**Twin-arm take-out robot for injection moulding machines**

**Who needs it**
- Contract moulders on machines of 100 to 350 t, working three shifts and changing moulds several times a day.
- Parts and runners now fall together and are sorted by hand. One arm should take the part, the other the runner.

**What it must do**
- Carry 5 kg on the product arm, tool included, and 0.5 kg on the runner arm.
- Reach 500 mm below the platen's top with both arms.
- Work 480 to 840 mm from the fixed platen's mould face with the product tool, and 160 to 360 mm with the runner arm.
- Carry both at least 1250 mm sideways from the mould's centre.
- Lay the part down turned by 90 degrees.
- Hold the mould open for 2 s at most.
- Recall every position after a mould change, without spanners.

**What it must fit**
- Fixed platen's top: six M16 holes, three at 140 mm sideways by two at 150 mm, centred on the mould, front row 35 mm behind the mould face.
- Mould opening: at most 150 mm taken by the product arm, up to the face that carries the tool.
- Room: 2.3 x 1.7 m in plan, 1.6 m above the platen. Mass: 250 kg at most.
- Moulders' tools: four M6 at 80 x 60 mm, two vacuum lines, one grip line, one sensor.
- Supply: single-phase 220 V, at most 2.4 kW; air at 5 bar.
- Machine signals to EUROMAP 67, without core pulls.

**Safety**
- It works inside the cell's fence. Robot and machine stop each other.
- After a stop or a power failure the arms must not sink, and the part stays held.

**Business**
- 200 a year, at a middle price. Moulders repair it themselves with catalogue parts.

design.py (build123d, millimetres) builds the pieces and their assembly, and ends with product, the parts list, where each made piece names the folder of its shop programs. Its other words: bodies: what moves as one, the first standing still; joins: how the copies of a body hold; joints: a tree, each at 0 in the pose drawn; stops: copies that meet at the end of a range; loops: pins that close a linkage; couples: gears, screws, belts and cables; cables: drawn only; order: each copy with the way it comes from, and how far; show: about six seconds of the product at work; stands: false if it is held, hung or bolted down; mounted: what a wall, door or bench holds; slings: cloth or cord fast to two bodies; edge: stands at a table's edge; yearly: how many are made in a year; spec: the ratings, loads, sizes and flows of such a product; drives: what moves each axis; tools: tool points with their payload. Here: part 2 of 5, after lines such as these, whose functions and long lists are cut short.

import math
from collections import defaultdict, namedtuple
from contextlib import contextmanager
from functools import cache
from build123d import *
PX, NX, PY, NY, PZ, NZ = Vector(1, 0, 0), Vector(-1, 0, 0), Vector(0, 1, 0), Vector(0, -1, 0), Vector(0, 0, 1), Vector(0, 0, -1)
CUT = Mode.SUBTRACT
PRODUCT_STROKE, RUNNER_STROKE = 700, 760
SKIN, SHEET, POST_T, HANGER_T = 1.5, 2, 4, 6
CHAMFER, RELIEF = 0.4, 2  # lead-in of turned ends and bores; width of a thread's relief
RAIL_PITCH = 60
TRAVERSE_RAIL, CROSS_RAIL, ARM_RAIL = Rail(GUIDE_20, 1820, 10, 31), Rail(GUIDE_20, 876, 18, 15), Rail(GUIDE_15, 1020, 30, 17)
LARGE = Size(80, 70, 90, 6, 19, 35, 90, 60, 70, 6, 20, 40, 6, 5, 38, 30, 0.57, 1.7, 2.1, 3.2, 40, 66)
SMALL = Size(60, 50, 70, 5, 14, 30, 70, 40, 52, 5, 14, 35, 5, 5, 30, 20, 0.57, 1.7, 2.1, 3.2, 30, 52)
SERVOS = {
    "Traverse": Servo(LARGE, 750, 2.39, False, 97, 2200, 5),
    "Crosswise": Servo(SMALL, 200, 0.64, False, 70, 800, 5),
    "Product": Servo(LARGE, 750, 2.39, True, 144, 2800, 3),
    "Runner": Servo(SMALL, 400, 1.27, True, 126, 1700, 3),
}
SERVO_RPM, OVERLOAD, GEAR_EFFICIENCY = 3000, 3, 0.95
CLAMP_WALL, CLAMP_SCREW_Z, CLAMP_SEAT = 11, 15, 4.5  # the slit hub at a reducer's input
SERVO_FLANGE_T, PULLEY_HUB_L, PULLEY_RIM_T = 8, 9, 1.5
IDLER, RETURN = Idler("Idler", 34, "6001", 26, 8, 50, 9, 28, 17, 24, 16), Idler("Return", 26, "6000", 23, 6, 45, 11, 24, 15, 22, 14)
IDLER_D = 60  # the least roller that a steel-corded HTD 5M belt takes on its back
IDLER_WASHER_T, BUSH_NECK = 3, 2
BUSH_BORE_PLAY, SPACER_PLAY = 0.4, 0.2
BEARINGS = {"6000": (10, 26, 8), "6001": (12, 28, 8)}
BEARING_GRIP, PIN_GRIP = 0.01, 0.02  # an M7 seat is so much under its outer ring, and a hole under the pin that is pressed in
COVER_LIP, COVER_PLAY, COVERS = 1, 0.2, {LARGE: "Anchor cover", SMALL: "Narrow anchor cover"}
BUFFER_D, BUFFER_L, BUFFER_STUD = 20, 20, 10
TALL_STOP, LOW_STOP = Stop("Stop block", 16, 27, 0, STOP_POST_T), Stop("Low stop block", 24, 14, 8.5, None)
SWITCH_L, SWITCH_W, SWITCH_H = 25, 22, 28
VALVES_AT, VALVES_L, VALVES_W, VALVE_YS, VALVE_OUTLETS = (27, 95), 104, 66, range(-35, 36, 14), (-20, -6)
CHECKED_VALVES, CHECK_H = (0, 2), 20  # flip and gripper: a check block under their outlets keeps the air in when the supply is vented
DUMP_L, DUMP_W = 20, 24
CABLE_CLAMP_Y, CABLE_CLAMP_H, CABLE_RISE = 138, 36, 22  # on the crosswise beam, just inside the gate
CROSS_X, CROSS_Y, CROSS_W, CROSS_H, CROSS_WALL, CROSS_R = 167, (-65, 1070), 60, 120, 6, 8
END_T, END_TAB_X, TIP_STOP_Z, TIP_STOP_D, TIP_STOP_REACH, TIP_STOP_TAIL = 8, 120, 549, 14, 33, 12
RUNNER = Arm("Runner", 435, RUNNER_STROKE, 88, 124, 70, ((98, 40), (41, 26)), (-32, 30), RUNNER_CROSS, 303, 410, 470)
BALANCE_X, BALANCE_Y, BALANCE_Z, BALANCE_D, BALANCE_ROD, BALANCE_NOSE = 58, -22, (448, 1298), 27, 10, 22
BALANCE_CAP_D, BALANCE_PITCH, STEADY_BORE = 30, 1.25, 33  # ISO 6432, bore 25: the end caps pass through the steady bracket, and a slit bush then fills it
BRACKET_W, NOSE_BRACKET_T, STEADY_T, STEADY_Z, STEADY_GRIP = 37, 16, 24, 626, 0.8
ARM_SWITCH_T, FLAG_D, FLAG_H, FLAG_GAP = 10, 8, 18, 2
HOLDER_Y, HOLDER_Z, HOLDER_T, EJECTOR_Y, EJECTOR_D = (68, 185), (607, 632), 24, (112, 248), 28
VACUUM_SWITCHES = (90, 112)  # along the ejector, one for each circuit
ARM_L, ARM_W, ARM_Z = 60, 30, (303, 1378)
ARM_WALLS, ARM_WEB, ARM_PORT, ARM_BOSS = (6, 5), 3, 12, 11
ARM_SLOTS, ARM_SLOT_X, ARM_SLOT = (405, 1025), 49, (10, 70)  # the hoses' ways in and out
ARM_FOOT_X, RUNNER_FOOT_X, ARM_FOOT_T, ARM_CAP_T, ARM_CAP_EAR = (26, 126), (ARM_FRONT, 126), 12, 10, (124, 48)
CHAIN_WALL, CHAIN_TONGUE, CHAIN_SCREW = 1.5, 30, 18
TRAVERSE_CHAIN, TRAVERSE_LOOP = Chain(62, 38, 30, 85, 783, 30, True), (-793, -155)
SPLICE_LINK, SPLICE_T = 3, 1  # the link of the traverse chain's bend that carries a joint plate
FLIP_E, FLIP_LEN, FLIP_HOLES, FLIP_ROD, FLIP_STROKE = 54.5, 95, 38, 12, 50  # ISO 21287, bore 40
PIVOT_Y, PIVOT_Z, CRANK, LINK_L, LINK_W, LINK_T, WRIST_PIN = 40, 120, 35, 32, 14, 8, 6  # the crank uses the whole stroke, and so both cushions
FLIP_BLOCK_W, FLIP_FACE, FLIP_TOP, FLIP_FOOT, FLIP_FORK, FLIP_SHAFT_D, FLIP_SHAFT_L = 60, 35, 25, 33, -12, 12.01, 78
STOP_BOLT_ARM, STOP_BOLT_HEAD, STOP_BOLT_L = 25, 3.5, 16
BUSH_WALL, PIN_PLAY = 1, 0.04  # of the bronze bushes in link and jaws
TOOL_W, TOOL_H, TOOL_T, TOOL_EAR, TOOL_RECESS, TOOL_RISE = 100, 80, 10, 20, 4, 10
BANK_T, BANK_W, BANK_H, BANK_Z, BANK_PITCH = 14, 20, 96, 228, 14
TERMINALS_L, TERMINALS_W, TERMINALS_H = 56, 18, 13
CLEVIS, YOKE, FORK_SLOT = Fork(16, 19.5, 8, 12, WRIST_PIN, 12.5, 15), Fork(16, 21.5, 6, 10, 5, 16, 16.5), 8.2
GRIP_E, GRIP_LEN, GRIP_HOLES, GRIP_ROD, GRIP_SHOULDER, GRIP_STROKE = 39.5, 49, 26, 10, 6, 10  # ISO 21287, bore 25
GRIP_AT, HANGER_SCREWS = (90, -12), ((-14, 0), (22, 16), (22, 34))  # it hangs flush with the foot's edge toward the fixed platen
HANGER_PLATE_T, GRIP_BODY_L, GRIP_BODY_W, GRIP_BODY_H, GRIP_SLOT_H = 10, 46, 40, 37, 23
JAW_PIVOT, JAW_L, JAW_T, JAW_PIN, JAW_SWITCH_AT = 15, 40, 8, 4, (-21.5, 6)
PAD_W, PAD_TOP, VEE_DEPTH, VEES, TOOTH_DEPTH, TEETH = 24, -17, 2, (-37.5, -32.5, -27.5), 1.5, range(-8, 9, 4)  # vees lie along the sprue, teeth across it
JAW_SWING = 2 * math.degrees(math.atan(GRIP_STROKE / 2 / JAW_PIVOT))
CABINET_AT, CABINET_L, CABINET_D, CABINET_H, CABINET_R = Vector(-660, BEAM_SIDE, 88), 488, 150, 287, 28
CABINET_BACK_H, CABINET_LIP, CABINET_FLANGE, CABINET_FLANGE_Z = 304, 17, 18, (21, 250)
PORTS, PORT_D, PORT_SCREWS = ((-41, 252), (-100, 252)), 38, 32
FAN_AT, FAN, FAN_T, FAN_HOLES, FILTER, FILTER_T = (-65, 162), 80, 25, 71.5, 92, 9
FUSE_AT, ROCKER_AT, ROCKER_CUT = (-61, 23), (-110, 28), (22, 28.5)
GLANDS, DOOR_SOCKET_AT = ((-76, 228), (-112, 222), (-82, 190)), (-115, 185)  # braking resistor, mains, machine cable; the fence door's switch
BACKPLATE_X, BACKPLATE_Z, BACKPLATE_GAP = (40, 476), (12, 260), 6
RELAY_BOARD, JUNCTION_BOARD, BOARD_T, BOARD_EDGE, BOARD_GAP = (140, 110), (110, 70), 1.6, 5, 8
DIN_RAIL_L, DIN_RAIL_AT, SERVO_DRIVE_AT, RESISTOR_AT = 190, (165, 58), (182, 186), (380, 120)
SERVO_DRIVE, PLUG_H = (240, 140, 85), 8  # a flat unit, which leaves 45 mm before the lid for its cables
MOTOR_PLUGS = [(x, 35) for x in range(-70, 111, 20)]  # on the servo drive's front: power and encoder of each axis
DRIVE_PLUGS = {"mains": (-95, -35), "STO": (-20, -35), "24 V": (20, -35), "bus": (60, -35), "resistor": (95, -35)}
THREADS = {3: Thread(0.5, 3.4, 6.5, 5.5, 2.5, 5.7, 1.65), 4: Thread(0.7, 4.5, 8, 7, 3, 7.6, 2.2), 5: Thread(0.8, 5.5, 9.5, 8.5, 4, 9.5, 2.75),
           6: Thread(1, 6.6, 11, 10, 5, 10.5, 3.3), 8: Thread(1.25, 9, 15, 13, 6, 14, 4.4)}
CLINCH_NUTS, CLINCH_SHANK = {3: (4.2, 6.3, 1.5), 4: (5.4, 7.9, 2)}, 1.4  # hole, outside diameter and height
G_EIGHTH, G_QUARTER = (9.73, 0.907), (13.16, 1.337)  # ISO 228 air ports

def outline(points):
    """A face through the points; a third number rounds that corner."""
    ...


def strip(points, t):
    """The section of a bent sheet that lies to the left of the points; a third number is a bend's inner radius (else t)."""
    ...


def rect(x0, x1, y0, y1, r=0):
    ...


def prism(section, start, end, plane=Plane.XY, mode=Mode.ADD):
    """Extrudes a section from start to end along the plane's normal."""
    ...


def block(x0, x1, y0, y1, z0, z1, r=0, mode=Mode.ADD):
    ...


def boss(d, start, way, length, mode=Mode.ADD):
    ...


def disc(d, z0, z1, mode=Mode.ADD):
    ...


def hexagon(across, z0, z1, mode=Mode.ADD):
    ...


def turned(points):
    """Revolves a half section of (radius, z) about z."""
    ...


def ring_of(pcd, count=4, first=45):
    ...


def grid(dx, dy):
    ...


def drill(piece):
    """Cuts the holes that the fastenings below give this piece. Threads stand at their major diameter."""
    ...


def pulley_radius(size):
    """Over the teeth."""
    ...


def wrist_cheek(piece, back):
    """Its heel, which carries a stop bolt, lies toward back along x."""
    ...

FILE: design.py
@cache
def make_right_wrist_cheek():
    return wrist_cheek("Right wrist cheek", 1)


@cache
def make_flip_block():
    """The pivot is the origin, the tool's face lies toward +x, and the crank is forked for the link."""
    with BuildPart() as part:
        with BuildSketch():
            add(outline([(FLIP_FACE, FLIP_TOP, 1), (4.5, FLIP_TOP, 8), (-42, -FLIP_FOOT, 8), (FLIP_FACE, -FLIP_FOOT, 1)]))
        extrude(amount=FLIP_BLOCK_W / 2, both=True)
        block(-45, FLIP_FORK, -40, 40, -FORK_SLOT / 2, FORK_SLOT / 2, mode=CUT)
        drill("Flip block")
    return part.part


@cache
def make_flip_shaft():
    r, h, c = FLIP_SHAFT_D / 2, FLIP_SHAFT_L / 2, 2 * CHAMFER
    with BuildPart() as part:
        turned([(0, -h), (r - c, -h), (r, c - h), (r, h - c), (r - c, h), (0, h)])
    return part.part


@cache
def make_flip_link():
    with BuildPart() as part:
        with BuildSketch():
            with Locations((LINK_L / 2, 0)):
                SlotCenterToCenter(LINK_L, LINK_W)
        extrude(amount=LINK_T / 2, both=True)
        drill("Flip link")
    return part.part


def fork(piece, f):
    """Screws into a piston rod at z = 0; its slot lies across x."""
    r, s, c = f.d / 2, f.stud / 2, CHAMFER
    neck = s - 0.7 * THREADS[f.stud].pitch
    with BuildPart() as part:
        turned([(0, -f.length), (r - c, -f.length), (r, c - f.length), (r, -c), (r - c, 0), (neck, 0), (neck, RELIEF), (s, RELIEF), (s, f.stud_l - 2 * c), (s - 2 * c, f.stud_l), (0, f.stud_l)])
        block(-FORK_SLOT / 2, FORK_SLOT / 2, -f.d, f.d, -f.length, f.slot_l - f.length, mode=CUT)
        drill(piece)
    return part.part


@cache
def make_flip_clevis():
    return fork("Flip clevis", CLEVIS)


@cache
def make_gripper_yoke():
    return fork("Gripper yoke", YOKE)


@cache
def make_tool_plate():
    a, b, e, d = TOOL_W / 2, TOOL_H / 2, TOOL_EAR, TOOL_RECESS
    corner = [(a - d, b - e - d, 6), (a, b - e, 4), (a, b, 5), (a - e, b, 4), (a - e - d, b - d, 6)]
    half = corner + [(-x, y, r) for x, y, r in corner[::-1]]
    with BuildPart() as part:
        with BuildSketch():
            add(outline(half + [(-x, -y, r) for x, y, r in half]))
        extrude(amount=TOOL_T)
        drill("Tool plate")
    return part.part


@cache
def make_fitting_bank():
    with BuildPart() as part:
        Box(BANK_H, BANK_W, BANK_T, align=(Align.CENTER, Align.CENTER, Align.MIN))
        drill("Fitting bank")
    return part.part


@cache
def make_gripper_hanger():
    with BuildPart() as part:
        with BuildSketch():
            add(rect(-GRIP_BODY_W / 2, RUNNER_FOOT_X[1] - GRIP_AT[0] - 4, *[y - GRIP_AT[1] for y in RUNNER.foot_y], 3))
        extrude(amount=HANGER_PLATE_T)
        drill("Gripper hanger")
    return part.part


@cache
def make_gripper_body():
    with BuildPart() as part:
        with BuildSketch():
            RectangleRounded(GRIP_BODY_L, GRIP_BODY_W, 4)
        extrude(amount=GRIP_BODY_H)
        block(-GRIP_BODY_L, GRIP_BODY_L, -FORK_SLOT / 2, FORK_SLOT / 2, 0, GRIP_SLOT_H, mode=CUT)
        drill("Gripper body")
    return part.part


@cache
def jaw_blank():
    """Drawn shut, about its pivot. The two levers lap each other at half thickness."""
    p, lift = JAW_PIVOT, GRIP_STROKE / 2
    with BuildPart() as part:
        with BuildSketch():
            add(outline([(6, 6, 5), (-p - 7, 12.5, 5), (-p - 7, 0, 5), (-6, -4, 3.5), (-6, -11, 3.5), (-p, -15, 1), (-p, -JAW_L), (-8, -JAW_L, 1), (0, -27, 3), (0, -13, 3.5), (6, -6, 5)]))
            with Locations((-p, lift)):
                SlotCenterToCenter(2, YOKE.pin + 0.1, rotation=-JAW_SWING / 2, mode=CUT)
        extrude(amount=PAD_W / 2, both=True)
        for side in (-1, 1):
            block(-30, 20, PAD_TOP, 20, *sorted((side * JAW_T / 2, side * PAD_W)), mode=CUT)
        block(-30, -5, -9, 20, -0.1, JAW_T, 3.5, mode=CUT)
    return part.part


@cache
def make_gripper_jaw():
    """Vees along the wide pad keep the sprue from turning, and teeth across them from slipping."""
    def vee(at, depth):
        return outline([(at - depth - 1, -JAW_PIVOT - 1), (at + depth + 1, -JAW_PIVOT - 1), (at, depth - JAW_PIVOT)])

    with BuildPart() as part:
        add(jaw_blank())
        for y in VEES:
            prism(vee(-y, VEE_DEPTH), -PAD_W, PAD_W, Plane((0, 0, 0), NY, PZ), CUT)
        for z in TEETH:
            prism(vee(z, TOOTH_DEPTH), -JAW_L - 1, VEES[-1], Plane.ZX, CUT)
        drill("Gripper jaw")
    return part.part


# ---------------------------------------------------------------- cabinet

@cache
def make_cabinet_body():
    front = SKIN - CABINET_D
    with BuildPart() as part:
        with BuildSketch(Plane.YZ):
            add(strip([(front, CABINET_LIP), (front, 0), (0, 0), (0, CABINET_BACK_H)], SHEET))
        extrude(amount=CABINET_L)
        with BuildSketch(Plane.XZ):  # an ear for one more screw
            add(outline([(0, 262), (0, 286), (-20, 286, 4), (-20, 262, 4)]))
        extrude(amount=SHEET)
        drill("Cabinet body")
    return part.part


def cabinet_end(inward):
    """An end wall with a flange for the lid's screws; its outer face lies at x = 0."""
    front, top, (z0, z1), t = SKIN - CABINET_D, CABINET_H - SKIN, CABINET_FLANGE_Z, SHEET
    wall = [(-t, t, t), (front + t, t, t), (front + t, z0 - t), (front + 3 * t, z0 - t), (front + 3 * t, z1 + t), (front, z1 + t), (front, top, CABINET_R - SKIN), (-t, top)]
    prism(outline(wall), 0, inward * t, Plane.YZ)
    prism(strip([(0, front + 4 * t), (0, front), (inward * CABINET_FLANGE, front)][::inward], t), z0, z1)


@cache
def make_cabinet_left_end():
    with BuildPart() as part:
        cabinet_end(1)
        with BuildSketch(Plane.YZ):
            with Locations(*PORTS):
                Circle(PORT_D / 2)
                with GridLocations(PORT_SCREWS, PORT_SCREWS + 2, 2, 2):
                    Circle(THREADS[3].clear / 2)
            with Locations(FAN_AT):
                Circle(FAN / 2 - 2)
            with Locations(FUSE_AT):
                Circle(12.3 / 2)
            with Locations(ROCKER_AT):
                Rectangle(*ROCKER_CUT)
        extrude(amount=SHEET, mode=CUT)
        drill("Cabinet left end")
    return part.part


@cache
def make_cabinet_right_end():
    with BuildPart() as part:
        cabinet_end(-1)
        with BuildSketch(Plane.YZ):  # glands, door socket and the air outlet
            with Locations(*GLANDS):
                Circle(20.4 / 2)
            with Locations(DOOR_SOCKET_AT):
                Circle(16.2 / 2)
            with Locations((-CABINET_D / 2, 95)):
                with GridLocations(1, 10, 1, 10):
                    SlotOverall(90, 4)
        extrude(amount=-SHEET, mode=CUT)
        drill("Cabinet right end")
    return part.part


@cache
def make_cabinet_lid():
    with BuildPart() as part:
        with BuildSketch(Plane.YZ):
            add(strip([(-SHEET - 0.5, CABINET_H), (-CABINET_D, CABINET_H, CABINET_R - SKIN), (-CABINET_D, 0)], SKIN))
        extrude(amount=CABINET_L)
        drill("Cabinet lid")
    return part.part


@cache
def make_backplate():
    with BuildPart() as part:
        with BuildSketch():
            add(rect(*BACKPLATE_X, *BACKPLATE_Z, 3))
        extrude(amount=SHEET)
        drill("Backplate")
    return part.part


def board_holes(size):
    return grid(size[0] - 2 * BOARD_EDGE, size[1] - 2 * BOARD_EDGE)


def board(size):
    with BuildPart() as part:
        with BuildSketch():
            Rectangle(*size)
            with Locations(*board_holes(size)):
                Circle(3.2 / 2, mode=CUT)
        extrude(amount=BOARD_T)
    return part.part


@cache
def make_relay_board():
    return board(RELAY_BOARD)


@cache
def make_junction_board():
    return board(JUNCTION_BOARD)


# ---------------------------------------------------------------- bought: fasteners and bearings

@cache
def make_screw(standard, d, length):
    t, c = THREADS[d], min(0.12 * d, 0.6)
    shank = [(0, -length), (d / 2 - c, -length), (d / 2, c - length), (d / 2, 0)]
    with BuildPart() as part:
        if standard == "ISO4762":
            turned([*shank, (t.head / 2, 0), (t.head / 2, 0.9 * d), (t.head / 2 - 0.1 * d, d), (0, d)])
            hexagon(t.key, 0.45 * d, d, CUT)
        elif standard == "ISO7380":
            turned([*shank, (t.button / 2, 0), (t.button / 2, 0.15 * t.dome), (0.4 * t.button, 0.68 * t.dome), (0.22 * t.button, t.dome), (0, t.dome)])
            hexagon(0.6 * d, 0.3 * t.dome, t.dome, CUT)
        elif standard == "ISO4017":
            turned([*shank, (0, 0)])
            hexagon(t.head, 0, 0.66 * d)
        else:
            turned([*shank, (0, 0)])
            hexagon(d / 2, -0.4 * d, 0, CUT)
    return part.part


@cache
def make_nut(d, across, height):
    with BuildPart() as part:
        hexagon(across, 0, height)
        disc(d, 0, height, CUT)
    return part.part


@cache
def make_ring(bore, d, height):
    """A washer, shim or spacer."""
    with BuildPart() as part:
        disc(d, 0, height)
        disc(bore, 0, height, CUT)
    return part.part


@cache
def make_clinch_nut(d):
    hole, outside, height = CLINCH_NUTS[d]
    with BuildPart() as part:
        turned([(d / 2, -CLINCH_SHANK), (hole / 2, -CLINCH_SHANK), (hole / 2, 0), (outside / 2, 0), (outside / 2, height), (d / 2, height)])
    return part.part


@cache
def make_stop_bolt():
    with BuildPart() as part:
        disc(5, -STOP_BOLT_L, 0)
        hexagon(8, 0, STOP_BOLT_HEAD)
    return part.part


@cache
def make_switch_flag():
    with BuildPart() as part:
        turned([(0, -8), (2.5, -8), (2.5, 0), (FLAG_D / 2, 0), (FLAG_D / 2, FLAG_H, 0.5), (0, FLAG_H)])
        hexagon(3, FLAG_H - 4, FLAG_H, CUT)
    return part.part


@cache
def make_dowel(d, length):
    with BuildPart() as part:
        turned([(0, 0), (0.4 * d, 0), (d / 2, 0.1 * d), (d / 2, length - 0.1 * d), (0.4 * d, length), (0, length)])
    return part.part


@cache
def make_bush(pin, length):
    return make_ring(pin + PIN_PLAY, pin + 2 * BUSH_WALL, length)


@cache
def make_bearing(number, inner):
    bore, d, width = BEARINGS[number]
    return make_ring(bore, bore + 5.1, width) if inner else make_ring(bore + 5.3, d, width)


@cache
def make_buffer():
    with BuildPart() as part:
        turned([(0, -BUFFER_STUD), (3, -BUFFER_STUD), (3, 0), (BUFFER_D / 2, 0), (BUFFER_D / 2, BUFFER_L, 3), (0, BUFFER_L)])
    return part.part


@cache
def make_tip_stop():
    """Its origin lies in the face of the plate that it is screwed into."""
    r = TIP_STOP_D / 2
    with BuildPart() as part:
        turned([(0, -END_T - TIP_STOP_TAIL), (r, -END_T - TIP_STOP_TAIL), (r, TIP_STOP_REACH - 11), (3, TIP_STOP_REACH - 11), (3, TIP_STOP_REACH - 8), (r - 1, TIP_STOP_REACH - 8),
                (r - 1, TIP_STOP_REACH, 1.5), (0, TIP_STOP_REACH)])
    return part.part


# ---------------------------------------------------------------- bought: guides

def rail_section(g, play=0):
    w, n, h = g.width / 2 + play, g.waist / 2 + play, g.height
    half = [(w, -play), (w, 0.45 * h), (n, 0.58 * h), (n, 0.68 * h), (w, 0.8 * h), (w, 0.95 * h + play), (w - 0.05 * h, h + play)]
    return outline(half + [(-y, z) for y, z in half[::-1]])


def rail_holes(rail):
    return [rail.first + k * RAIL_PITCH for k in range(rail.count)]


@cache
def make_rail(rail):
    g = rail.guide
    with BuildPart() as part:
        prism(rail_section(g), 0, rail.length, Plane.YZ)
        with Locations(*[(x, 0, g.height) for x in rail_holes(rail)]):
            CounterBoreHole(g.hole / 2, g.head / 2, g.sink)
    return part.part


@cache
def make_guide_block(g):
    with BuildPart() as part:
        prism(rect(-g.block_w / 2, g.block_w / 2, g.gap, g.top, 0.6), -g.steel_l / 2, g.steel_l / 2, Plane.YZ)
        prism(rect(0.6 - g.block_w / 2, g.block_w / 2 - 0.6, g.gap + 0.1, g.top - 1.2), -g.block_l / 2, g.block_l / 2, Plane.YZ)  # end caps with wipers
        prism(rail_section(g, 0.15), -g.block_l, g.block_l, Plane.YZ, CUT)
        with Locations((0, 0, g.top)):
            with GridLocations(g.pitch_l, g.pitch_w, 2, 2):
                Hole(g.screw / 2, g.depth)
    return part.part


# ---------------------------------------------------------------- bought: drives; each faces +z with its flange at z = 0

@cache
def make_servo(axis):
    servo = SERVOS[axis]
    s, h = servo.size, servo.size.flange / 2
    c, cap = 0.62 * h, servo.length - 22
    with BuildPart() as part:
        block(-h, h, -h, h, -SERVO_FLANGE_T, 0, 4)
        disc(s.motor_pilot - 0.04, 0, 3)
        body = [(h, c - h), (h, h - c), (h - c, h), (c - h, h), (-h, h - c), (-h, c - h), (c - h, -h), (h - c, -h)]  # corners cut for the flange's screws
        prism(outline(body), -cap, -SERVO_FLANGE_T)
        prism(outline([(0.9 * x, 0.9 * y) for x, y in body]), -servo.length, -cap)  # encoder cover
        block(h - 6, h + 14, -11, 11, 4 - cap, 24 - cap, 2)  # power plug
        block(h - 8, h + 8, -9, 9, 3 - servo.length, -3 - cap, 2)  # encoder plug
        disc(s.motor_shaft + 0.2, 12 - cap, 3, CUT)
        drill(f"{axis} servo")
    return part.part


@cache
def make_servo_shaft(axis):
    s = SERVOS[axis].size
    with BuildPart() as part:
        disc(s.motor_shaft, 35 - SERVOS[axis].length, s.motor_shaft_l)
    return part.part


GEAR_SPLIT = -30  # where a reducer's output and input parts meet


@cache
def make_reducer(axis):
    s = SERVOS[axis].size
    with BuildPart() as part:
        disc(s.flange, -s.gear_l, 0)
        disc(s.pilot - 0.04, 0, 3)
        block(-s.flange / 2, s.flange / 2, -s.flange / 2, s.flange / 2, -s.gear_l, 22 - s.gear_l, 4)  # motor adapter
        disc(s.shaft + 0.2, GEAR_SPLIT, 3, CUT)
        disc(s.motor_shaft + 2 * CLAMP_WALL + 2, -s.gear_l, GEAR_SPLIT, CUT)
        disc(s.motor_pilot, -s.gear_l, 4 - s.gear_l, CUT)
        drill(f"{axis} reducer")
    return part.part


@cache
def make_reducer_output(s):
    with BuildPart() as part:
        disc(s.shaft, GEAR_SPLIT + 0.1, s.shaft_l)
        block(0, s.shaft / 2 + 2.3, -s.key / 2, s.key / 2, 7, s.shaft_l - 3)  # DIN 6885 key
    return part.part


@cache
def make_reducer_input(axis):
    s = SERVOS[axis].size
    with BuildPart() as part:
        disc(s.motor_shaft + 2 * CLAMP_WALL, 6 - s.gear_l, GEAR_SPLIT - 0.1)
        disc(s.motor_shaft, -s.gear_l, s.motor_shaft_l + 1 - s.gear_l, CUT)
        block(0, s.flange, -0.75, 0.75, -s.gear_l, s.motor_shaft_l + 1 - s.gear_l, mode=CUT)  # the clamp's slit
        drill(f"{axis} reducer input")
    return part.part


def toothed_wheel(s, half):
    """Teeth and rims, about the belt's middle."""
    r, w = pulley_radius(s), s.groove / 2
    groove = [(r, -w), (r - s.tooth - 0.1, -0.6 * w), (r - s.tooth - 0.1, 0.6 * w), (r, w)]
    teeth = [Vector(math.sqrt(x * x - y * y), y).rotate(Axis.Z, 360 * k / s.teeth) for k in range(s.teeth) for x, y in groove]
    prism(outline([(p.X, p.Y) for p in teeth]), PULLEY_RIM_T - half, half - PULLEY_RIM_T)
    disc(s.rim, -half, PULLEY_RIM_T - half)
    disc(s.rim, half - PULLEY_RIM_T, half)


def pulley_half(s):
    return s.belt / 2 + 1 + PULLEY_RIM_T


@cache
def make_pulley(s):
    half = pulley_half(s)
    with BuildPart() as part:
        toothed_wheel(s, half)
        disc(s.hub, -half - PULLEY_HUB_L, -half)
        disc(s.shaft, -half - PULLEY_HUB_L, half, CUT)
        block(0, s.shaft / 2 + 2.6, -s.key / 2, s.key / 2, -half - PULLEY_HUB_L, half, mode=CUT)
        drill(f"Pulley {s.teeth}T")
    return part.part


@cache
def make_return_pulley():
    (_, seat, width), half = BEARINGS[RETURN.bearing], RETURN.w / 2
    with BuildPart() as part:
        toothed_wheel(SMALL, half)
        disc(RETURN.lip, -half, half, CUT)
        disc(seat - BEARING_GRIP, -half, width - half, CUT)
        disc(seat - BEARING_GRIP, RETURN.stack - width - half, half, CUT)
    return part.part


def belt_teeth(s, start, count):
    """The toothed side of a straight run along +x, its teeth toward -y."""
    w = s.groove / 2 - 0.1
    return [(start + (k + 0.5) * s.pitch + x, y) for k in range(count) for x, y in ((-w, 0), (-0.55 * w, -s.tooth), (0.55 * w, -s.tooth), (w, 0))]


@cache
def make_open_belt(s, length):
    with BuildPart() as part:
        prism(outline([(0, 0), *belt_teeth(s, 0, length // s.pitch), (length, 0), (length, s.back), (0, s.back)]), -s.belt / 2, s.belt / 2)
    return part.part


@cache
def make_belt_loop(s, rise, spread):
    """The part of an open belt that the idlers lift round the pulley, and that travels with them; no teeth on the arcs"""
    r, bend = pulley_radius(s), s.back + IDLER_D / 2
    lean = math.asin((bend + r) / math.hypot(spread, rise - bend)) - math.atan2(spread, rise - bend)
    reach, (across, up) = math.tan(math.pi / 4 + lean / 2), (Vector(math.cos(lean), math.sin(lean)), Vector(-math.sin(lean), math.cos(lean)))
    foot, head, start = spread - bend * reach, r * reach, Vector(-spread, bend) + across * bend
    count = int(((Vector(0, rise) - start).dot(up) - 17) // s.pitch)
    with BuildPart() as part:
        with BuildSketch():
            add(strip([(-spread, 0), (-foot, 0, IDLER_D / 2), (-head, rise + r, r), (head, rise + r, r), (foot, 0, IDLER_D / 2), (spread, 0)], s.back))
            add(rect(-2 * spread, 2 * spread, -1, s.back + 0.05), mode=CUT)
            for side in (-1, 1) if count > 0 else ():
                teeth = belt_teeth(s, 0, count)
                add(outline([(side * p.X, p.Y) for p in (start + up * x - across * y for x, y in [(teeth[0][0], 0.5), *teeth, (teeth[-1][0], 0.5)])]))
        extrude(amount=s.belt / 2, both=True)
    return part.part


@cache
def make_endless_belt(span):
    """Round two pulleys, at x = 0 and x = span; no teeth on the arcs"""
    s, r, free = SMALL, pulley_radius(SMALL), 15
    teeth = belt_teeth(s, free, (span - 2 * free) // s.pitch)
    back = rect(-r - s.back, span + r + s.back, -r - s.back, r + s.back, r + s.back)
    inside = outline([(-r, r, r), *[(x, r + y) for x, y in teeth], (span + r, r, r), (span + r, -r, r), *[(x, -r - y) for x, y in teeth[::-1]], (-r, -r, r)])
    with BuildPart() as part:
        prism(Face(back.outer_wire(), [inside.outer_wire()]), -s.belt / 2, s.belt / 2)
    return part.part


def chain_screws(c, upper):
    """Where the two screws of an end's tongue sit, on the face that lies on the bracket; and which way their heads look."""
    y, inward = (c.r - c.h / 2, 1) if upper and c.flip else (c.r + c.h / 2, -1) if upper else (-c.r - c.h / 2, 1)
    return [Vector((c.upper if upper else c.lower) + CHAIN_SCREW, y, z) for z in (-c.w / 4, c.w / 4)], inward


@cache
def make_cable_chain(piece, c):
    """A bend about the origin and two runs along +x."""
    def run(length, y, way):
        count = max(round(length / c.pitch), 1)
        return [(Vector(length * k / count, y), Vector(0, way)) for k in range(1, count + 1)]

    count, t = round(math.pi * c.r / c.pitch), CHAIN_WALL
    bend = [(n * c.r, n) for n in (PY.rotate(Axis.Z, 180 * k / count) for k in range(count + 1))]
    pins = run(c.upper, c.r, 1)[::-1] + bend + run(c.lower, -c.r, -1)
    outer, inner, bars, laps = [], [], [], []
    for (a, m), (b, n) in zip(pins, pins[1:]):
        def at(share, height):
            p = (a + m * height) * (1 - share) + (b + n * height) * share
            return p.X, p.Y
        outer += [at(0, 0.3 * c.h), at(0.05, c.h / 2), at(0.95, c.h / 2)]
        inner += [at(0, -0.3 * c.h), at(0.07, -c.h / 2), at(0.93, -c.h / 2)]
        bars += [outline([at(u, e), at(v, e), at(v, f), at(u, f)]) for u, v, e, f in ((0.2, 0.8, c.h / 2, c.h / 2 - t), (0.3, 0.7, -c.h / 2, t - c.h / 2))]
        laps.append(outline([at(0.06, -0.42 * c.h), at(0.2, -0.42 * c.h), at(0.2, 0.42 * c.h), at(0.06, 0.42 * c.h)]))
    side, tongues = outline(outer + [at(1, 0.3 * c.h), at(1, -0.3 * c.h)] + inner[::-1]), []
    for upper, length in ((True, c.upper), (False, c.lower)):
        (screw, _), inward = chain_screws(c, upper)
        tongues.append(rect(length - 0.45 * c.pitch, length + CHAIN_TONGUE, *sorted((screw.Y, screw.Y + inward * t))))

    def layer(faces, z, depth):
        return [Solid.extrude(Pos(0, 0, z) * face, PZ * depth) for face in faces]

    with BuildPart() as part:
        add(layer([side], -c.w / 2, t) + layer([side], c.w / 2 - t, t) + layer(bars, t - c.w / 2, c.w - 2 * t) + layer(tongues, -c.w / 2, c.w), clean=False)
        add(layer(laps, -c.w / 2, 0.7) + layer(laps, c.w / 2 - 0.7, 0.7), clean=False, mode=CUT)  # the steps where the links lap
        if c is TRAVERSE_CHAIN:
            way = PY.rotate(Axis.Z, 180 * (SPLICE_LINK + 0.5) / count)
            top = Plane(way * (c.r + c.h / 2) * math.cos(math.pi / 2 / count), PZ, way)
            plate = Solid.extrude(top.offset(-SPLICE_T) * rect(-c.w / 2, c.w / 2, -9, 9, 1), way * 2 * SPLICE_T)
            add([plate, *[Solid.make_cylinder(2, 2 * SPLICE_T, Plane(top.from_local_coords(p), z_dir=way)) for p in grid(c.w - 14, 9)]], clean=False)
        drill(piece)
    return part.part


# ---------------------------------------------------------------- bought: air

BALANCE_L, BALANCE_PORTS = BALANCE_Z[1] - BALANCE_Z[0], (BALANCE_Z[0] + 22, BALANCE_Z[1] - 14)
ROD_END = ARM_Z[0] - ARM_FOOT_T - 8


@cache
def make_balance_cylinder():
    """Its origin lies in the shoulder of the nose."""
    r, cap, rod, nose = BALANCE_D / 2, BALANCE_CAP_D / 2, BALANCE_ROD / 2 + 0.1, BALANCE_NOSE / 2
    with BuildPart() as part:
        turned([(rod, -26), (nose, -26), (nose, 0), (cap, 0), (cap, 32), (r, 32), (r, BALANCE_L - 26), (cap, BALANCE_L - 26), (cap, BALANCE_L, 2), (0, BALANCE_L),
                (0, BALANCE_L - 28), (12.5, BALANCE_L - 28), (12.5, 30), (rod, 30)])
        drill("Balance cylinder")
    return part.part


@cache
def make_steady_bush():
    """It is opened at its slit to go round the barrel."""
    r, seat = (BALANCE_D - STEADY_GRIP) / 2, STEADY_BORE / 2
    with BuildPart() as part:
        turned([(r, 0), (seat, 0), (seat, STEADY_T), (seat + 1.5, STEADY_T), (seat + 1.5, STEADY_T + 2), (r, STEADY_T + 2)])
        block(0, STEADY_BORE, -0.25, 0.25, 0, STEADY_T + 2, mode=CUT)
    return part.part


@cache
def make_balance_rod():
    r, top = BALANCE_ROD / 2, BALANCE_Z[1] - 34 - ROD_END
    with BuildPart() as part:
        turned([(0, 0), (r - 0.8, 0), (r, 0.8), (r, top - 14), (12.4, top - 14), (12.4, top), (0, top)])
    return part.part


@cache
def make_compact_cylinder(piece, side, length, rod):
    """The rod leaves toward -z."""
    h = side / 2
    with BuildPart() as part:
        with BuildSketch():
            RectangleRounded(side, side, 0.1 * side)
            with Locations(*[(x, y) for x in (-h, h) for y in (-0.25 * h, 0.25 * h)]):
                Rectangle(7, 4, mode=CUT)  # grooves for reed switches
        extrude(amount=length)
        disc(rod + 0.2, 0, length - 8, CUT)
        drill(piece)
    return part.part


@cache
def make_piston_rod(piece, d, length):
    with BuildPart() as part:
        disc(d, 0, length)
        drill(piece)
    return part.part


@cache
def make_elbow(tube, needle=False):
    with BuildPart() as part:
        disc(G_EIGHTH[0], -6, 0)
        hexagon(13, 0, 5)
        turned([(0, 5), (7, 5), (7, 20, 1), *([(3, 20), (3, 25), (4.5, 25), (4.5, 31), (0, 31)] if needle else [(0, 20)])])
        boss(max(tube + 4, 10), (0, 0, 13), PX, 24)
        boss(tube, (10, 0, 13), PX, 14, CUT)
    return part.part


@cache
def make_push_in_fitting(thread, d, length, tube):
    with BuildPart() as part:
        disc(thread, -0.6 * thread - 1, 0)
        hexagon(d, 0, 5)
        turned([(0, 5), (d / 2, 5), (d / 2, length - 3), (0.4 * d, length - 3), (0.4 * d, length - 1.5), (d / 2, length - 1.5), (d / 2, length), (0, length)])
        disc(tube, 5, length, CUT)
        disc(thread / 2, -thread, 5, CUT)
    return part.part


@cache
def make_regulator():
    with BuildPart() as part:
        block(-17, 17, -15, 15, 0, 12, 2)
        turned([(0, 12), (14, 12), (14, 40), (11, 44), (0, 44)])
        drill("Balance regulator")
    return part.part


@cache
def make_regulator_spindle():
    with BuildPart() as part:
        disc(12, -12, 44)
        hexagon(17, 0, 5)
    return part.part


@cache
def make_hose_tie():
    r = BALANCE_D / 2
    with BuildPart() as part:
        with BuildSketch():
            for grow, mode in ((1.2, Mode.ADD), (0, CUT)):
                add(outline([(-r - grow, -r - grow, r + grow), (r + 7 + grow, -r - grow, r + grow), (r + 7 + grow, r + grow, r + grow), (-r - grow, r + grow, r + grow)]), mode=mode)
            add(rect(r + 7.5, r + 11, -2.5, 2.5))
        extrude(amount=5)
    return part.part


@cache
def make_vacuum_ejector():
    length, r = EJECTOR_Y[1] - EJECTOR_Y[0], EJECTOR_D / 2
    with BuildPart() as part:
        block(-11, 11, 8, 70, 0, 12, 2)
        boss(EJECTOR_D, (0, 0, r + 3), PY, length - 36)
        boss(EJECTOR_D - 5, (0, length - 36, r + 3), PY, 3)
        boss(EJECTOR_D - 2, (0, length - 33, r + 3), PY, 33)  # silencer
        for y in VACUUM_SWITCHES:
            boss(12, (0, y, r + 3), PZ, r + 11)
        drill("Vacuum ejector")
    return part.part


@cache
def make_valve_manifold():
    with BuildPart() as part:
        block(-VALVES_W / 2, VALVES_W / 2, -VALVES_L / 2, VALVES_L / 2, 0, 22, 2)
        for k, y in enumerate(VALVE_YS):
            top = 48 + CHECK_H * (k in CHECKED_VALVES)
            block(-VALVES_W / 2, 8, y - 6, y + 6, 22, top, 1)
            if k in CHECKED_VALVES:
                boss(5, (4, y, top), PZ, 3)  # hand release
            if y != VALVE_YS[-1]:  # the last station is under pressure all the time
                block(9, VALVES_W / 2, y - 6, y + 6, 22, 54, 1)  # coil
            for x in VALVE_OUTLETS:
                boss(10, (x, y, top), PZ, 12)
        block(-VALVES_W / 2, DUMP_W - VALVES_W / 2, -VALVES_L / 2 - DUMP_L, 3 - VALVES_L / 2, 0, 22, 1)  # the inlet, with the dump valve
        block(-VALVES_W / 2, DUMP_W - VALVES_W / 2, -VALVES_L / 2 - DUMP_L, -VALVES_L / 2, 22, 54, 1)
        drill("Valve manifold")
    return part.part


@cache
def make_filter_regulator():
    """Its origin lies under the bracket."""
    with BuildPart() as part:
        block(-27, 27, -27, 27, -56, -8, 6)
        turned([(0, 14), (21, 14), (21, 0), (26, 0), (26, -56), (28, -56), (28, -62), (26, -62), (26, -134, 10), (6, -134), (6, -137), (0, -137)])
        for turn in (225, 45):  # windows in the bowl's guard
            prism(rect(-5, 5, -120, -68, 4), 22, 30, Plane.XZ.rotated((0, 0, turn + 100)), CUT)
        drill("Filter regulator")
    return part.part


@cache
def make_filter_regulator_knob():
    with BuildPart() as part:
        turned([(0, 0), (22.5, 0), (21, 47, 4), (0, 47)])
        for x, y in ring_of(47, 12):
            boss(4, (x, y, 6), PZ, 41, CUT)
    return part.part


@cache
def make_pressure_gauge():
    with BuildPart() as part:
        disc(G_EIGHTH[0], -7, 0)
        hexagon(12, 0, 8)
        turned([(0, 8), (21, 8, 3), (21, 30), (19, 30), (19, 28.5), (0, 28.5)])
    return part.part


# ---------------------------------------------------------------- bought: electrics

@cache
def make_housing(piece, w, h, depth, plugs):
    """A supply, filter or controller: a case with a screw tab at each end and plugs on its front."""
    with BuildPart() as part:
        block(-w / 2, w / 2, -h / 2, h / 2, 0, depth, 2)
        block(-min(w / 2, 15), min(w / 2, 15), -h / 2 - 11, h / 2 + 11, 0, SHEET, 2)
        for k in range(plugs):
            y = h * ((k + 0.5) / plugs - 0.5)
            block(-0.35 * w, 0.1 * w, y - 0.35 * h / plugs, y + 0.35 * h / plugs, depth, depth + 8)
        for k in range(int(depth // 12) - 1):  # cooling ribs
            block(w / 2 - 3, w / 2, -h / 2, h / 2, 10 + 12 * k, 15 + 12 * k, mode=CUT)
        drill(piece)
    return part.part

@cache
def make_servo_drive():
    """The fan blows along x through the heat sink behind its case."""
    length, height, depth = SERVO_DRIVE
    with BuildPart() as part:
        block(-length / 2, length / 2, -height / 2, height / 2, 0, depth, 2)
        block(-length / 2 - 11, length / 2 + 11, -15, 15, 0, SHEET, 2)
        with BuildSketch(Plane.YZ):
            with Locations((0, 20)):
                with GridLocations(10, 1, height // 10 - 1, 1):
                    Rectangle(7, 30)
        extrude(amount=length / 2, both=True, mode=CUT)
        for x, y in [*MOTOR_PLUGS, *DRIVE_PLUGS.values()]:
            block(x - 7, x + 7, y - 14, y + 14, depth, depth + PLUG_H)
        drill("Servo drive")
    return part.part


@cache
def make_din_rail():
    with BuildPart() as part:  # EN 60715, 35 x 7.5
        prism(strip([(-17.5, 6.5), (-13.5, 6.5, 0.3), (-13.5, 0, 0.3), (13.5, 0, 0.3), (13.5, 6.5, 0.3), (17.5, 6.5)], 1), -DIN_RAIL_L / 2, DIN_RAIL_L / 2, Plane.YZ)
        drill("DIN rail")
    return part.part


@cache
def make_rail_device(w, h, depth, poles):
    """Clips over the rail's flanges."""
    with BuildPart() as part:
        prism(outline([(-h / 2, 3), (h / 2, 3), (h / 2, 0.7 * depth), (0.28 * h, 0.7 * depth), (0.28 * h, depth), (-0.28 * h, depth), (-0.28 * h, 0.7 * depth), (-h / 2, 0.7 * depth)]),
              -w / 2, w / 2, Plane.YZ)
        catch = [(17.5, 3), (16.9, 5.5), (16.9, 6.5), (17.5, 6.5), (17.5, 18), (16.5, 18), (16.5, 7.5)]
        prism(outline(catch + [(-y, z) for y, z in catch[::-1]]), -w / 2, w / 2, Plane.YZ, CUT)
        for side in (-1, 1):  # room for the catches to spring
            prism(rect(*sorted((side * 18.7, side * 20)), 3, 18), -w / 2, w / 2, Plane.YZ, CUT)
        with Locations((0, 0, 0.7 * depth)):
            with GridLocations(w / poles, 0.78 * h, poles, 2):
                Hole(2, 6)  # terminal screws
    return part.part


@cache
def make_fan():
    with BuildPart() as part:
        with BuildSketch():
            RectangleRounded(FAN, FAN, 4)
            Circle(FAN / 2 - 2, mode=CUT)
            Circle(16)
            Rectangle(FAN - 2, 2, rotation=20)
            Rectangle(FAN - 2, 2, rotation=110)
        extrude(amount=FAN_T)
        drill("Fan")
    return part.part


@cache
def make_fan_filter():
    with BuildPart() as part:
        block(-FILTER / 2, FILTER / 2, -FILTER / 2, FILTER / 2, 0, FILTER_T, 3)
        with BuildSketch():
            with GridLocations(31, 5, 2, 13):
                Rectangle(29, 3)
        extrude(amount=FILTER_T, mode=CUT)
        drill("Fan filter")
    return part.part


@cache
def make_port_grommet():
    """Its groove takes the cabinet's wall, which lies from z = 0 down."""
    r, lip = PORT_D / 2, PORT_D / 2 + 1.5
    with BuildPart() as part:
        turned([(r - 3, -SHEET - 1.5), (r - 3, 1.5), (lip, 1.5), (lip, 0), (r, 0), (r, -SHEET), (lip, -SHEET), (lip, -SHEET - 1.5)])
    return part.part


@cache
def make_pendant_socket():
    """Its flange lies behind the cabinet's wall, from z = 0 down."""
    r = PORT_D / 2 - 0.3
    with BuildPart() as part:
        block(-21, 21, -22, 22, -4, 0, 4)
        turned([(0, -22), (14, -22), (14, 0), (r, 0), (r, SHEET + 1), (r - 3, SHEET + 1), (r - 3, -2), (0, -2)])
        for x, y in ring_of(20, 12) + ring_of(10, 6):
            boss(1.6, (x, y, -2), NZ, 8, CUT)
        drill("Pendant socket")
    return part.part


@cache
def make_door_socket():
    with BuildPart() as part:
        turned([(0, -10), (8, -10), (8, 13), (6, 13), (6, 4), (4.2, 4), (4.2, 12), (0, 12)])
        hexagon(19, 0, 4)
    return part.part


@cache
def make_tool_terminals():
    with BuildPart() as part:
        block(-TERMINALS_L / 2, TERMINALS_L / 2, -TERMINALS_W / 2, TERMINALS_W / 2, 0, 4, 2)
        for x in range(-16, 17, 8):
            block(x - 3.5, x + 3.5, -TERMINALS_W / 2, TERMINALS_W / 2, 4, TERMINALS_H)
            for y in (-4, 4):
                boss(4, (x, y, TERMINALS_H), NZ, 3, CUT)  # clamp screws
        drill("Tool terminals")
    return part.part


@cache
def make_slot_grommet():
    """Lines a hose slot of an arm, whose wall lies from z = 0 down; it catches behind both ends."""
    (width, length), wall = ARM_SLOT, ARM_WALLS[1]
    with BuildPart() as part:
        block(-length / 2 - 1.5, length / 2 + 1.5, -width / 2 - 1.5, width / 2 + 1.5, 0, 1, width / 2 + 1.5)
        block(-length / 2, length / 2, -width / 2, width / 2, -wall, 0, width / 2)
        for side in (-1, 1):
            block(*sorted((side * (length / 2 - 2), side * (length / 2 + 1.2))), -2.5, 2.5, -wall - 1, -wall)
        block(0.8 - length / 2, length / 2 - 0.8, 0.8 - width / 2, width / 2 - 0.8, -wall - 1, 1, width / 2 - 0.8, CUT)
    return part.part


@cache
def make_earth_stud(screwed):
    with BuildPart() as part:
        turned([*([(0, -7), (2, -7), (2, 0)] if screwed else [(0, 0)]), (4.5, 0), (4.5, 1), (2, 1), (2, 12), (0, 12)])
        hexagon(7, 1, 4)
        disc(8, 4, 5)  # the wire's ring terminal
        hexagon(7, 5, 8)
    return part.part


@cache
def make_cable_clamp():
    """Its window takes both arms' cables and hoses side by side."""
    half = CROSS_W / 2 + 1
    with BuildPart() as part:
        block(-20, 20, -30, 0, 0, 3, 2)
        prism(rect(-half, half, 0, CABLE_CLAMP_H, 2), -6, 6, Plane.XZ)
        prism(rect(2 - half, half - 2, CABLE_RISE - 11, CABLE_RISE + 11, 2), -6, 6, Plane.XZ, CUT)
        drill("Cable clamp")
    return part.part


@cache
def make_fuse_holder():
    with BuildPart() as part:
        turned([(0, -30), (5, -30), (5, -12), (6, -12), (6, 0), (10, 0), (10, 3), (8.5, 3), (8, 13, 1.5), (0, 13)])
    return part.part


@cache
def make_rocker_switch():
    w, h = ROCKER_CUT
    with BuildPart() as part:
        block(-12.5, 12.5, -15.5, 15.5, 0, 2.2, 1)
        block(0.15 - w / 2, w / 2 - 0.15, 0.15 - h / 2, h / 2 - 0.15, -17, 0)
        prism(outline([(-12, 2), (12, 2), (12, 6), (0, 3.4), (-12, 2.8)]), -9.5, 9.5, Plane.YZ)
        for side in (-1, 1):  # snap wedges
            prism(outline([(side * (h / 2 - 0.2), -SHEET), (side * (h / 2 + 0.55), -SHEET - 0.4), (side * (h / 2 - 0.2), -11)]), -5, 5, Plane.YZ)
        for x, y in grid(11, 14):
            block(x - 3.15, x + 3.15, y - 0.4, y + 0.4, -26, -17)
    return part.part


@cache
def make_cable_gland():
    with BuildPart() as part:
        turned([(0, -10), (10, -10), (10, 12), (11.5, 12), (11.5, 24, 5), (0, 24)])
        hexagon(24, 0, 5)
        disc(9, -10, 24, CUT)  # its seal is drawn shut on the cable
    return part.part


@cache
def make_stop_button():
    with BuildPart() as part:
        turned([(0, -14), (11, -14), (11, 0), (15, 0), (15, 10), (11, 10), (11, 20), (20, 20), (20, 33, 7), (0, 33)])
    return part.part


@cache
def make_stop_contacts():
    with BuildPart() as part:
        block(-15, 15, -19, 19, 0, 44, 2)
        disc(22, 0, 14, CUT)
    return part.part


@cache
def make_zone_switch():
    with BuildPart() as part:
        block(-SWITCH_L / 2, SWITCH_L / 2, -SWITCH_W / 2, SWITCH_W / 2, -SWITCH_H, 0, 4)
        drill("Zone switch")
    return part.part


@cache
def make_arm_switch():
    with BuildPart() as part:
        block(-5, 5, -47, 8, 0, ARM_SWITCH_T, 1.5)
        drill("Arm switch")
    return part.part


@cache
def make_jaw_switch():
    """Its face is the origin."""
    with BuildPart() as part:
        disc(5, 0, 25)
    return part.part


# ---------------------------------------------------------------- the parts list, in the order of assembly

Bore = namedtuple("Bore", "kind at way d depth pitch beyond")  # kind: clear, sink, tap or fit; beyond: the tap drill's run past a blind thread
PIECES, PLACES, HOLES, BODIES = {}, defaultdict(list), defaultdict(list), defaultdict(list)
PLACE_OF, BODY_OF, STEP_OF, NUTTED = {}, {}, {}, {}
JOINS, JOINTS, COUPLES, STOPS, LOOPS, SLINGS, DRIVES, ORDER = [], [], [], [], [], [], [], [[]]

STEEL, MILD, TURNING, ALU = "steel DC01", "mild steel S235", "free-cutting steel 11SMnPb30", "aluminium 6061-T6"
WHITE, ANODISED, BLACKENED = "#e4e7ee paint", "aluminium", "blackened steel"


def made(material, finish, *names):
    for name in names:
        PIECES[name] = {"folder": name.lower().replace(" ", "_"), "material": material, "finish": finish}


def bought(name, sold_as, material, finish, grams, male=None, female=None, **words):
    """male, female: (diameter, pitch, from z, to z) of a thread on the piece's own axis."""
    threads = [{"male": t is male, "d": t[0], "pitch": t[1], "from": [0, 0, t[2]], "to": [0, 0, t[3]]} for t in (male, female) if t]
    PIECES[name] = {"bought": sold_as, "material": material, "finish": finish, "grams": round(grams, 1), "threads": threads, **words}


def steel_grams(d, length):
    return 0.00785 * math.pi / 4 * d * d * length


def step(copies, way, travel):
    """way: where they come from; None joins the step before; a word says how they are laid in place; a list is a path from the place outward."""
    if way is None and ORDER[-1]:
        ORDER[-1][-1]["put"] += copies
    elif isinstance(way, str):
        ORDER[-1].append({"put": copies, "in_place": way})
    elif isinstance(way, list):
        ORDER[-1].append({"put": copies, "path": [list(move) for move in way]})
    else:
        ORDER[-1].append({"put": copies, **({"from": list(way), "travel": travel} if ORDER[-1] else {})})


def put(piece, body, at, z=PZ, x=None, way=(), travel=60):
    """Places a copy with its own z and x along those directions. It comes from its own +z unless told otherwise."""
    place = Plane(Vector(at), x or (PY if abs(z.X) > 0.9 else PX), z).location
    PLACES[piece].append(place)
    copy = f"{piece}-{len(PLACES[piece])}"
    PLACE_OF[copy], BODY_OF[copy] = place, body
    BODIES[body].append(copy)
    step([copy], z if isinstance(way, tuple) else way, travel)
    STEP_OF[copy] = ORDER[-1], ORDER[-1][-1]
    return copy


@contextmanager
def bench(name, way, travel):
    """What is put inside is built aside, and then brought in as one."""
    ORDER.append([])
    yield
    steps = ORDER.pop()
    ORDER[-1].append({"group": name, "steps": steps})
    step([f"@{name}"], way, travel)


def on(copy, x, y=0, z=0):
    """A point of a copy, in the robot's frame."""
    return Plane(PLACE_OF[copy]).from_local_coords(Vector(x, y, z))


def bore(copy, kind, at, way, d, depth, pitch=0, beyond=0):
    plane = Plane(PLACE_OF[copy])
    own, along = plane.to_local_coords(Vector(at)), (way.dot(plane.x_dir), way.dot(plane.y_dir), way.dot(plane.z_dir))
    hole = Bore(kind, tuple(round(v, 3) + 0.0 for v in own), tuple(round(v, 4) + 0.0 for v in along), d, round(depth, 2), pitch, beyond)
    holes = HOLES[copy.rpartition("-")[0]]
    if not any(h[:4] == hole[:4] for h in holes):
        holes.append(hole)


def tap(copy, at, way, d, engaged, wall=None, pitch=None):
    """A thread through a wall of that thickness, or blind with room past the screw's tip."""
    pitch = pitch or THREADS[d].pitch
    bore(copy, "tap", at, way, d, wall or math.ceil(engaged + 1.5 * pitch), pitch, 0 if wall else math.ceil(2 * pitch))


def join(how, first, *others):
    JOINS.extend([first, other, how] for other in others)


def clinch_nut(sheet, at, way, d):
    """Thin sheet holds no thread: a nut is pressed in from its far side before the sheet is fitted."""
    if sheet not in NUTTED:
        (steps, fitting), name = STEP_OF[sheet], f"{sheet} with its nuts"
        NUTTED[sheet] = [{"put": [sheet]}]
        steps.insert(steps.index(fitting), {"group": name, "steps": NUTTED[sheet]})
        fitting["put"] = [f"@{name}"]
    bore(sheet, "clear", at, way, CLINCH_NUTS[d][0], SHEET)
    ORDER.append(NUTTED[sheet])
    join("press", sheet, put(f"Clinch nut M{d}", BODY_OF[sheet], at + way * SHEET, way, travel=3))
    ORDER.pop()


# Every screw goes in with medium thread locker
SCREW_NAMES = {"ISO4762": "Cap screw", "ISO7380": "Button screw", "ISO4017": "Hexagon bolt", "ISO4026": "Set screw"}
CAP, BUTTON, HEX, GRUB = SCREW_NAMES


def screws(standard, d, length, seats, out, through, into, grip, sink=0, wall=None, body=None, tapped=False, travel=0, spare=0):
    """Screws whose heads bear at the seats and look along out. grip: from there to the tapped face; sink: the counterbore's depth;
    tapped: the piece comes with its threads; spare: how much deeper a setting screw may go."""
    piece = f"{SCREW_NAMES[standard]} M{d}x{length}"
    PIECES[piece] = {"bought": f"{standard} M{d}x{length}", "finish": BLACKENED}
    copies = []
    for k, seat in enumerate(map(Vector, seats)):
        copies.append(put(piece, body or BODY_OF[into], seat, out, way=None if k else out, travel=travel or length + sink + 2))
        for copy in through:
            bore(copy, "clear", seat, -out, THREADS[d].clear, grip)
        if sink:
            bore(through[0], "sink", seat + out * sink, -out, THREADS[d].sink, sink)
        if wall == SHEET:
            clinch_nut(into, seat - out * grip, -out, d)
        elif not tapped:
            tap(into, seat - out * grip, -out, d, length - grip + spare, wall)
    return copies


def joint(name, kind, parent, child, at, axis, span=None, **words):
    JOINTS.append({"name": name, "type": kind, "on": parent, "moves": child, "at": list(at), "axis": list(axis), **({"range": list(span)} if span else {}), **words})


made(MILD, WHITE, "Foot plate", "Pedestal side", "Pedestal belly", "Pedestal back", "Pedestal flange", "Traverse beam", "Crosswise beam", "Beam ear", "Beam end plate",
     "Tray hanger", "Chain post")
made(STEEL, WHITE, "Free cap band", "Free cap cheek", "Home cap band", "Home cap cheek", "Cross cap band", "Cross cap cheek", "Release strip", "Mould strip",
     "Chain tray", "Hood wrap", "Hood near side", "Hood far side", "Chain shelf", "Carriage cover", "Product chain ear",
     "Runner chain ear", "Slotted bracket", "Cabinet body", "Cabinet left end", "Cabinet right end", "Cabinet lid")
made(STEEL, "zinc steel", "Filter bracket", "Backplate")
made(MILD, BLACKENED, TALL_STOP.name, LOW_STOP.name, "Striker", "Jack block", "Tension plate")
made(TURNING, BLACKENED, *[f"{kind.name} {piece}" for kind in (IDLER, RETURN) for piece in ("bush", "spacer")], "Flip clevis", "Gripper yoke")
made("steel C45", BLACKENED, "Flip shaft", "Flip link")
made("steel C45", "steel", "Gripper jaw")
made(ALU, ANODISED, "Carriage plate", "Traverse motor plate", "Motor cleat", "Hood bar", "Crosswise motor plate", "Product plate", "Runner plate",
     "Product drive block", "Runner drive block", "Belt bar", "Belt clamp", "Belt anchor", "Fixed anchor", "Idler roller", "Nose bracket", "Steady bracket", "Arm foot",
     "Runner foot", "Arm cap", "Flip block", "Tool plate", "Gripper hanger", "Gripper body")
made(ALU, "black anodised aluminium", *COVERS.values(), "Buffer block", "Ejector holder", "Left wrist cheek", "Right wrist cheek", "Fitting bank")
made("aluminium 6063-T6", ANODISED, "Arm profile")
made("FR4", "green", "Relay board", "Junction board")
for name, f in (("Flip clevis", CLEVIS), ("Gripper yoke", YOKE)):
    PIECES[name]["threads"] = [{"male": True, "d": f.stud, "pitch": THREADS[f.stud].pitch, "from": [0, 0, RELIEF], "to": [0, 0, f.stud_l]}]

for name, rail in (("Traverse", TRAVERSE_RAIL), ("Crosswise", CROSS_RAIL), ("Arm", ARM_RAIL)):
    g = rail.guide
    sold_as = f"profile rail and carriage {g.width}, standard, {rail.length} long"
    bought(f"{name} rail", sold_as, "bearing steel", "#77777a steel", g.grams_m * rail.length / 1000)
    bought(f"{name} block", sold_as, "bearing steel", "#55565a steel", g.grams)
    PIECES[f"{name} block"]["threads"] = [{"male": False, "d": g.screw, "pitch": THREADS[g.screw].pitch, "from": [x, y, g.top], "to": [x, y, g.top - g.depth]}
                                          for x, y in grid(g.pitch_l, g.pitch_w)]
for name, servo in SERVOS.items():
    s = servo.size
    sold_as = f"AC servo motor {servo.watts} W 220 V, {servo.torque} N m at {SERVO_RPM} rpm, {s.flange} flange, absolute encoder" + ", 24 V spring brake" * servo.brake
    shaft = steel_grams(s.motor_shaft, servo.length - 5)
    bought(f"{name} servo", sold_as, "aluminium", "black paint", servo.grams - shaft)
    bought(f"{name} servo shaft", sold_as, "steel", "steel", shaft)
    sold_as, grams = f"planetary reducer size {s.flange}, {servo.ratio}:1, keyed output on bearings for {2.5 if s is LARGE else 1} kN of belt pull", 2100 if s is LARGE else 900
    shaft = steel_grams(s.shaft, s.shaft_l + 30)
    bought(f"{name} reducer", sold_as, "steel", ANODISED, 0.85 * grams - shaft)
    bought(f"{name} reducer output", sold_as, "steel", "steel", shaft)
    bought(f"{name} reducer input", sold_as, "steel", "steel", 0.15 * grams)
for s, grams in ((LARGE, 250), (SMALL, 100)):
    bought(f"Pulley {s.teeth}T", f"timing pulley HTD {s.pitch}M, {s.teeth} teeth, {s.belt} mm belt, bore {s.shaft}, keyway", "aluminium 6061", ANODISED, grams)
bought("Return pulley", "idler timing pulley HTD 5M, 30 teeth, 20 mm belt, bored for two 6000 bearings", "aluminium 6061", ANODISED, 80)
for number in BEARINGS:
    for ring in ("inner", "outer"):
        PIECES[f"Bearing {number} {ring}"] = {"bought": f"BEARING {number}"}
PIECES.update({"Washer M5": {"bought": "ISO7089 M5"}, "Lock nut": {"bought": "ISO4035 M5"}, "Rod nut": {"bought": f"ISO4035 M10x{BALANCE_PITCH}"}})
PINS = {"Dowel": (6, 40), "Beam dowel": (8, 24), "Clevis pin": (WRIST_PIN, 16), "Crank pin": (WRIST_PIN, 40), "Yoke pin": (YOKE.pin, 14), "Jaw pin": (JAW_PIN, 30)}
for name, (d, length) in PINS.items():
    bought(name, f"hardened dowel pin {d} m6 x {length}, steel, ISO 8734", "hardened steel, 60 HRC", "ground steel", steel_grams(d, length))
for name, d, length in (("Link bush", WRIST_PIN, LINK_T), ("Jaw bush", JAW_PIN, JAW_T)):
    outside = d + 2 * BUSH_WALL
    bought(name, f"oil-filled bronze bush {d} E7 x {outside} x {length}", "sintered bronze", "bronze", 0.85 * (steel_grams(outside, length) - steel_grams(d, length)))
for kind in (IDLER, RETURN):
    hole = kind.screw + BUSH_BORE_PLAY
    bought(f"{kind.name} washer", f"thick hardened washer {hole:g} x {kind.shoulder} x {IDLER_WASHER_T}", "steel", BLACKENED, steel_grams(kind.shoulder, IDLER_WASHER_T) - steel_grams(hole, IDLER_WASHER_T))
bought("Shim ring", "shim ring DIN 988 12 x 17 x 1", "steel", "steel", 0.9)
bought("Board spacer", "nylon spacer 3.2 x 6 x 8", "PA6", "white plastic", 0.2)
for d in (4, 5):
    bought(f"Weld standoff M{d}", f"weld standoff M{d}, 10 x {BACKPLATE_GAP}", "mild steel S235", "steel", steel_grams(10, BACKPLATE_GAP) - steel_grams(d, BACKPLATE_GAP), female=(d, THREADS[d].pitch, 0, BACKPLATE_GAP))
for d, (*_, height) in CLINCH_NUTS.items():
    bought(f"Clinch nut M{d}", f"self-clinching nut M{d}, hardened, with knurled shoulder", "steel", "zinc steel", 0.04 * d * d, female=(d, THREADS[d].pitch, -CLINCH_SHANK, height))
bought("Stop bolt", f"stop bolt M5 x {STOP_BOLT_L} with hardened head", "steel", BLACKENED, 3, male=(5, 0.8, 0, -STOP_BOLT_L))
bought("Switch flag", "round steel post 8 x 18 with M5 stud", "steel", "zinc steel", 8, male=(5, 0.8, 0, -8))
bought("Cable clamp", "foam-lined strain relief clamp, window 58 x 22", "PA6", "black plastic", 18)
bought("Lid earth stud", "weld stud M4 with ring terminal and nuts", "mild steel S235", "steel", 3.5)
bought("Earth stud", "earth stud M4 with serrated washer, ring terminal and nuts", "brass", "brass", 4, male=(4, 0.7, 0, -7))
bought("Slot grommet", "oval rubber grommet for a 10 x 70 slot", "rubber", "black rubber", 2)
bought("Buffer", "urethane buffer 20 x 20, M6 stud", "rubber", "#1c4c9c plastic", 14, male=(6, 1, 0, -BUFFER_STUD))
bought("Tip stop", "adjustable stop screw M14 x 1.5 with urethane cap", "steel", BLACKENED, 50, male=(TIP_STOP_D, 1.5, TIP_STOP_REACH - 11, -END_T - TIP_STOP_TAIL))
bought("Tip stop nut", "thin nut M14 x 1.5", "steel", BLACKENED, 8, female=(TIP_STOP_D, 1.5, 0, 6))
sold_as = f"round air cylinder 25 x {RUNNER_STROKE + 15}, low friction, high speed, nose mounted"
bought("Balance cylinder", sold_as, "stainless steel", "stainless steel", 720, male=(BALANCE_NOSE, 1.5, 0, -26))
bought("Balance rod", sold_as, "steel", "chrome", 620, male=(BALANCE_ROD, BALANCE_PITCH, 0, 30))
bought("Steady bush", f"slit rubber bush with collar, for a {BALANCE_D} barrel in a {STEADY_BORE} bore, {STEADY_T} long", "rubber", "black rubber", 9)
bought("Nose nut", "cylinder nose nut M22 x 1.5", "steel", "zinc steel", 25, female=(BALANCE_NOSE, 1.5, 0, 8))
bought("Speed controller", "elbow speed controller G1/8, meter-out, for 4 mm tube", "brass", "nickel", 22, male=(*G_EIGHTH, 0, -6))
for name, tube in (("Feed elbow", 8), ("Vent elbow", 6)):
    bought(name, f"push-in elbow G1/8 for {tube} mm tube", "brass", "nickel", 14, male=(*G_EIGHTH, 0, -6))
for name, tube in (("Tool fitting", 6), ("Small fitting", 4)):
    bought(name, f"straight push-in fitting M5 for {tube} mm tube", "brass", "black plastic", tube - 1, male=(5, 0.8, 0, -4))
bought("Supply fitting", "push-in fitting G1/4 for 8 mm tube", "brass", "nickel", 20, male=(*G_QUARTER, 0, -8.8))
sold_as = "precision regulator with high relief flow and silencer, 0.01 to 0.4 MPa"
bought("Balance regulator", sold_as, "aluminium", "black plastic", 90)
bought("Regulator spindle", sold_as, "steel", "nickel", 35, male=(12, 1, 0, -12))
bought("Hose tie", "cable tie 200 x 4.8", "PA6", "black plastic", 1, flexible=True)
bought("Vacuum ejector", "two-circuit vacuum ejector with silencer and a vacuum switch 24 V for each circuit", "aluminium", ANODISED, 190)
bought("Valve manifold", "manifold of five 5/2 solenoid valves 24 V 1 W (the first with two coils), a soft-start dump valve before the first and third, "
       "a pilot-operated double check block with hand release on each of those two, two constant outlets with check valves, and a pressure switch", "aluminium", "grey plastic", 950)
sold_as = "filter-regulator G1/4 with gauge, 0.05 to 0.85 MPa"
bought("Filter regulator", sold_as, "aluminium", "#cfcbbd paint", 330, male=(42, 1.5, 0, 14))
bought("Filter regulator nut", sold_as, "acetal", "#cfcbbd plastic", 10, female=(42, 1.5, 0, 8))
bought("Filter regulator knob", sold_as, "acetal", "#77787a plastic", 25)
bought("Pressure gauge", "back-entry pressure gauge 42, 0 to 1 MPa, G1/8", "steel", "chrome", 60, male=(*G_EIGHTH, 0, -7))
for name, bore_d, stroke, grams, rod, extras in (("Flip", 40, FLIP_STROKE, 480, 70, "self-adjusting air cushions and two reed switches"), ("Grip", 25, GRIP_STROKE, 140, 22, "a reed switch")):
    sold_as = f"compact air cylinder {bore_d} x {stroke} ISO 21287, with {extras}"
    bought(f"{name} cylinder", sold_as, "aluminium", "#8a8e80 paint", grams)
    bought(f"{name} rod", sold_as, "steel", "chrome", rod)
bought("Zone switch", "inductive proximity switch 24 V, 5 mm range", "PBT", "#b4581c plastic", 35)
bought("Arm switch", "slim inductive proximity switch 24 V, side sensing, 4 mm range", "PBT", "black plastic", 15)
bought("Jaw switch", "inductive proximity switch M5 x 0.5, 24 V, 0.8 mm range", "stainless steel", "stainless steel", 4, male=(5, 0.5, 0, 25))
bought("Jaw switch nut", "thin nut M5 x 0.5", "brass", "nickel", 0.5, female=(5, 0.5, 0, 2.5))
bought("Tool terminals", "five-pole screw terminal base 24 V, for the tool's sensor and the flip's reed switches", "PA6", "white plastic", 14)
bought("Fan", "axial fan 80 x 80 x 25, 24 V 2 W", "PBT", "black plastic", 80)
bought("Fan filter", "fan filter guard for an 80 mm fan", "ABS", "black plastic", 35)
bought("Port grommet", "rubber grommet for a 38 mm hole", "rubber", "black rubber", 4)
bought("Pendant socket", "flanged round socket for the teach pendant's cable, 18 poles, rear mounted", "PA6", "black plastic", 35)
sold_as = "panel socket M12, 4 poles, with leads, for the fence door's two-channel switch"
bought("Door socket", sold_as, "brass", "nickel", 18, male=(16, 1.5, 0, -10))
bought("Door socket nut", sold_as, "brass", "nickel", 3, female=(16, 1.5, 0, 3))
sold_as = "panel fuse holder 5 x 20 with 4 A fuse, 250 V"
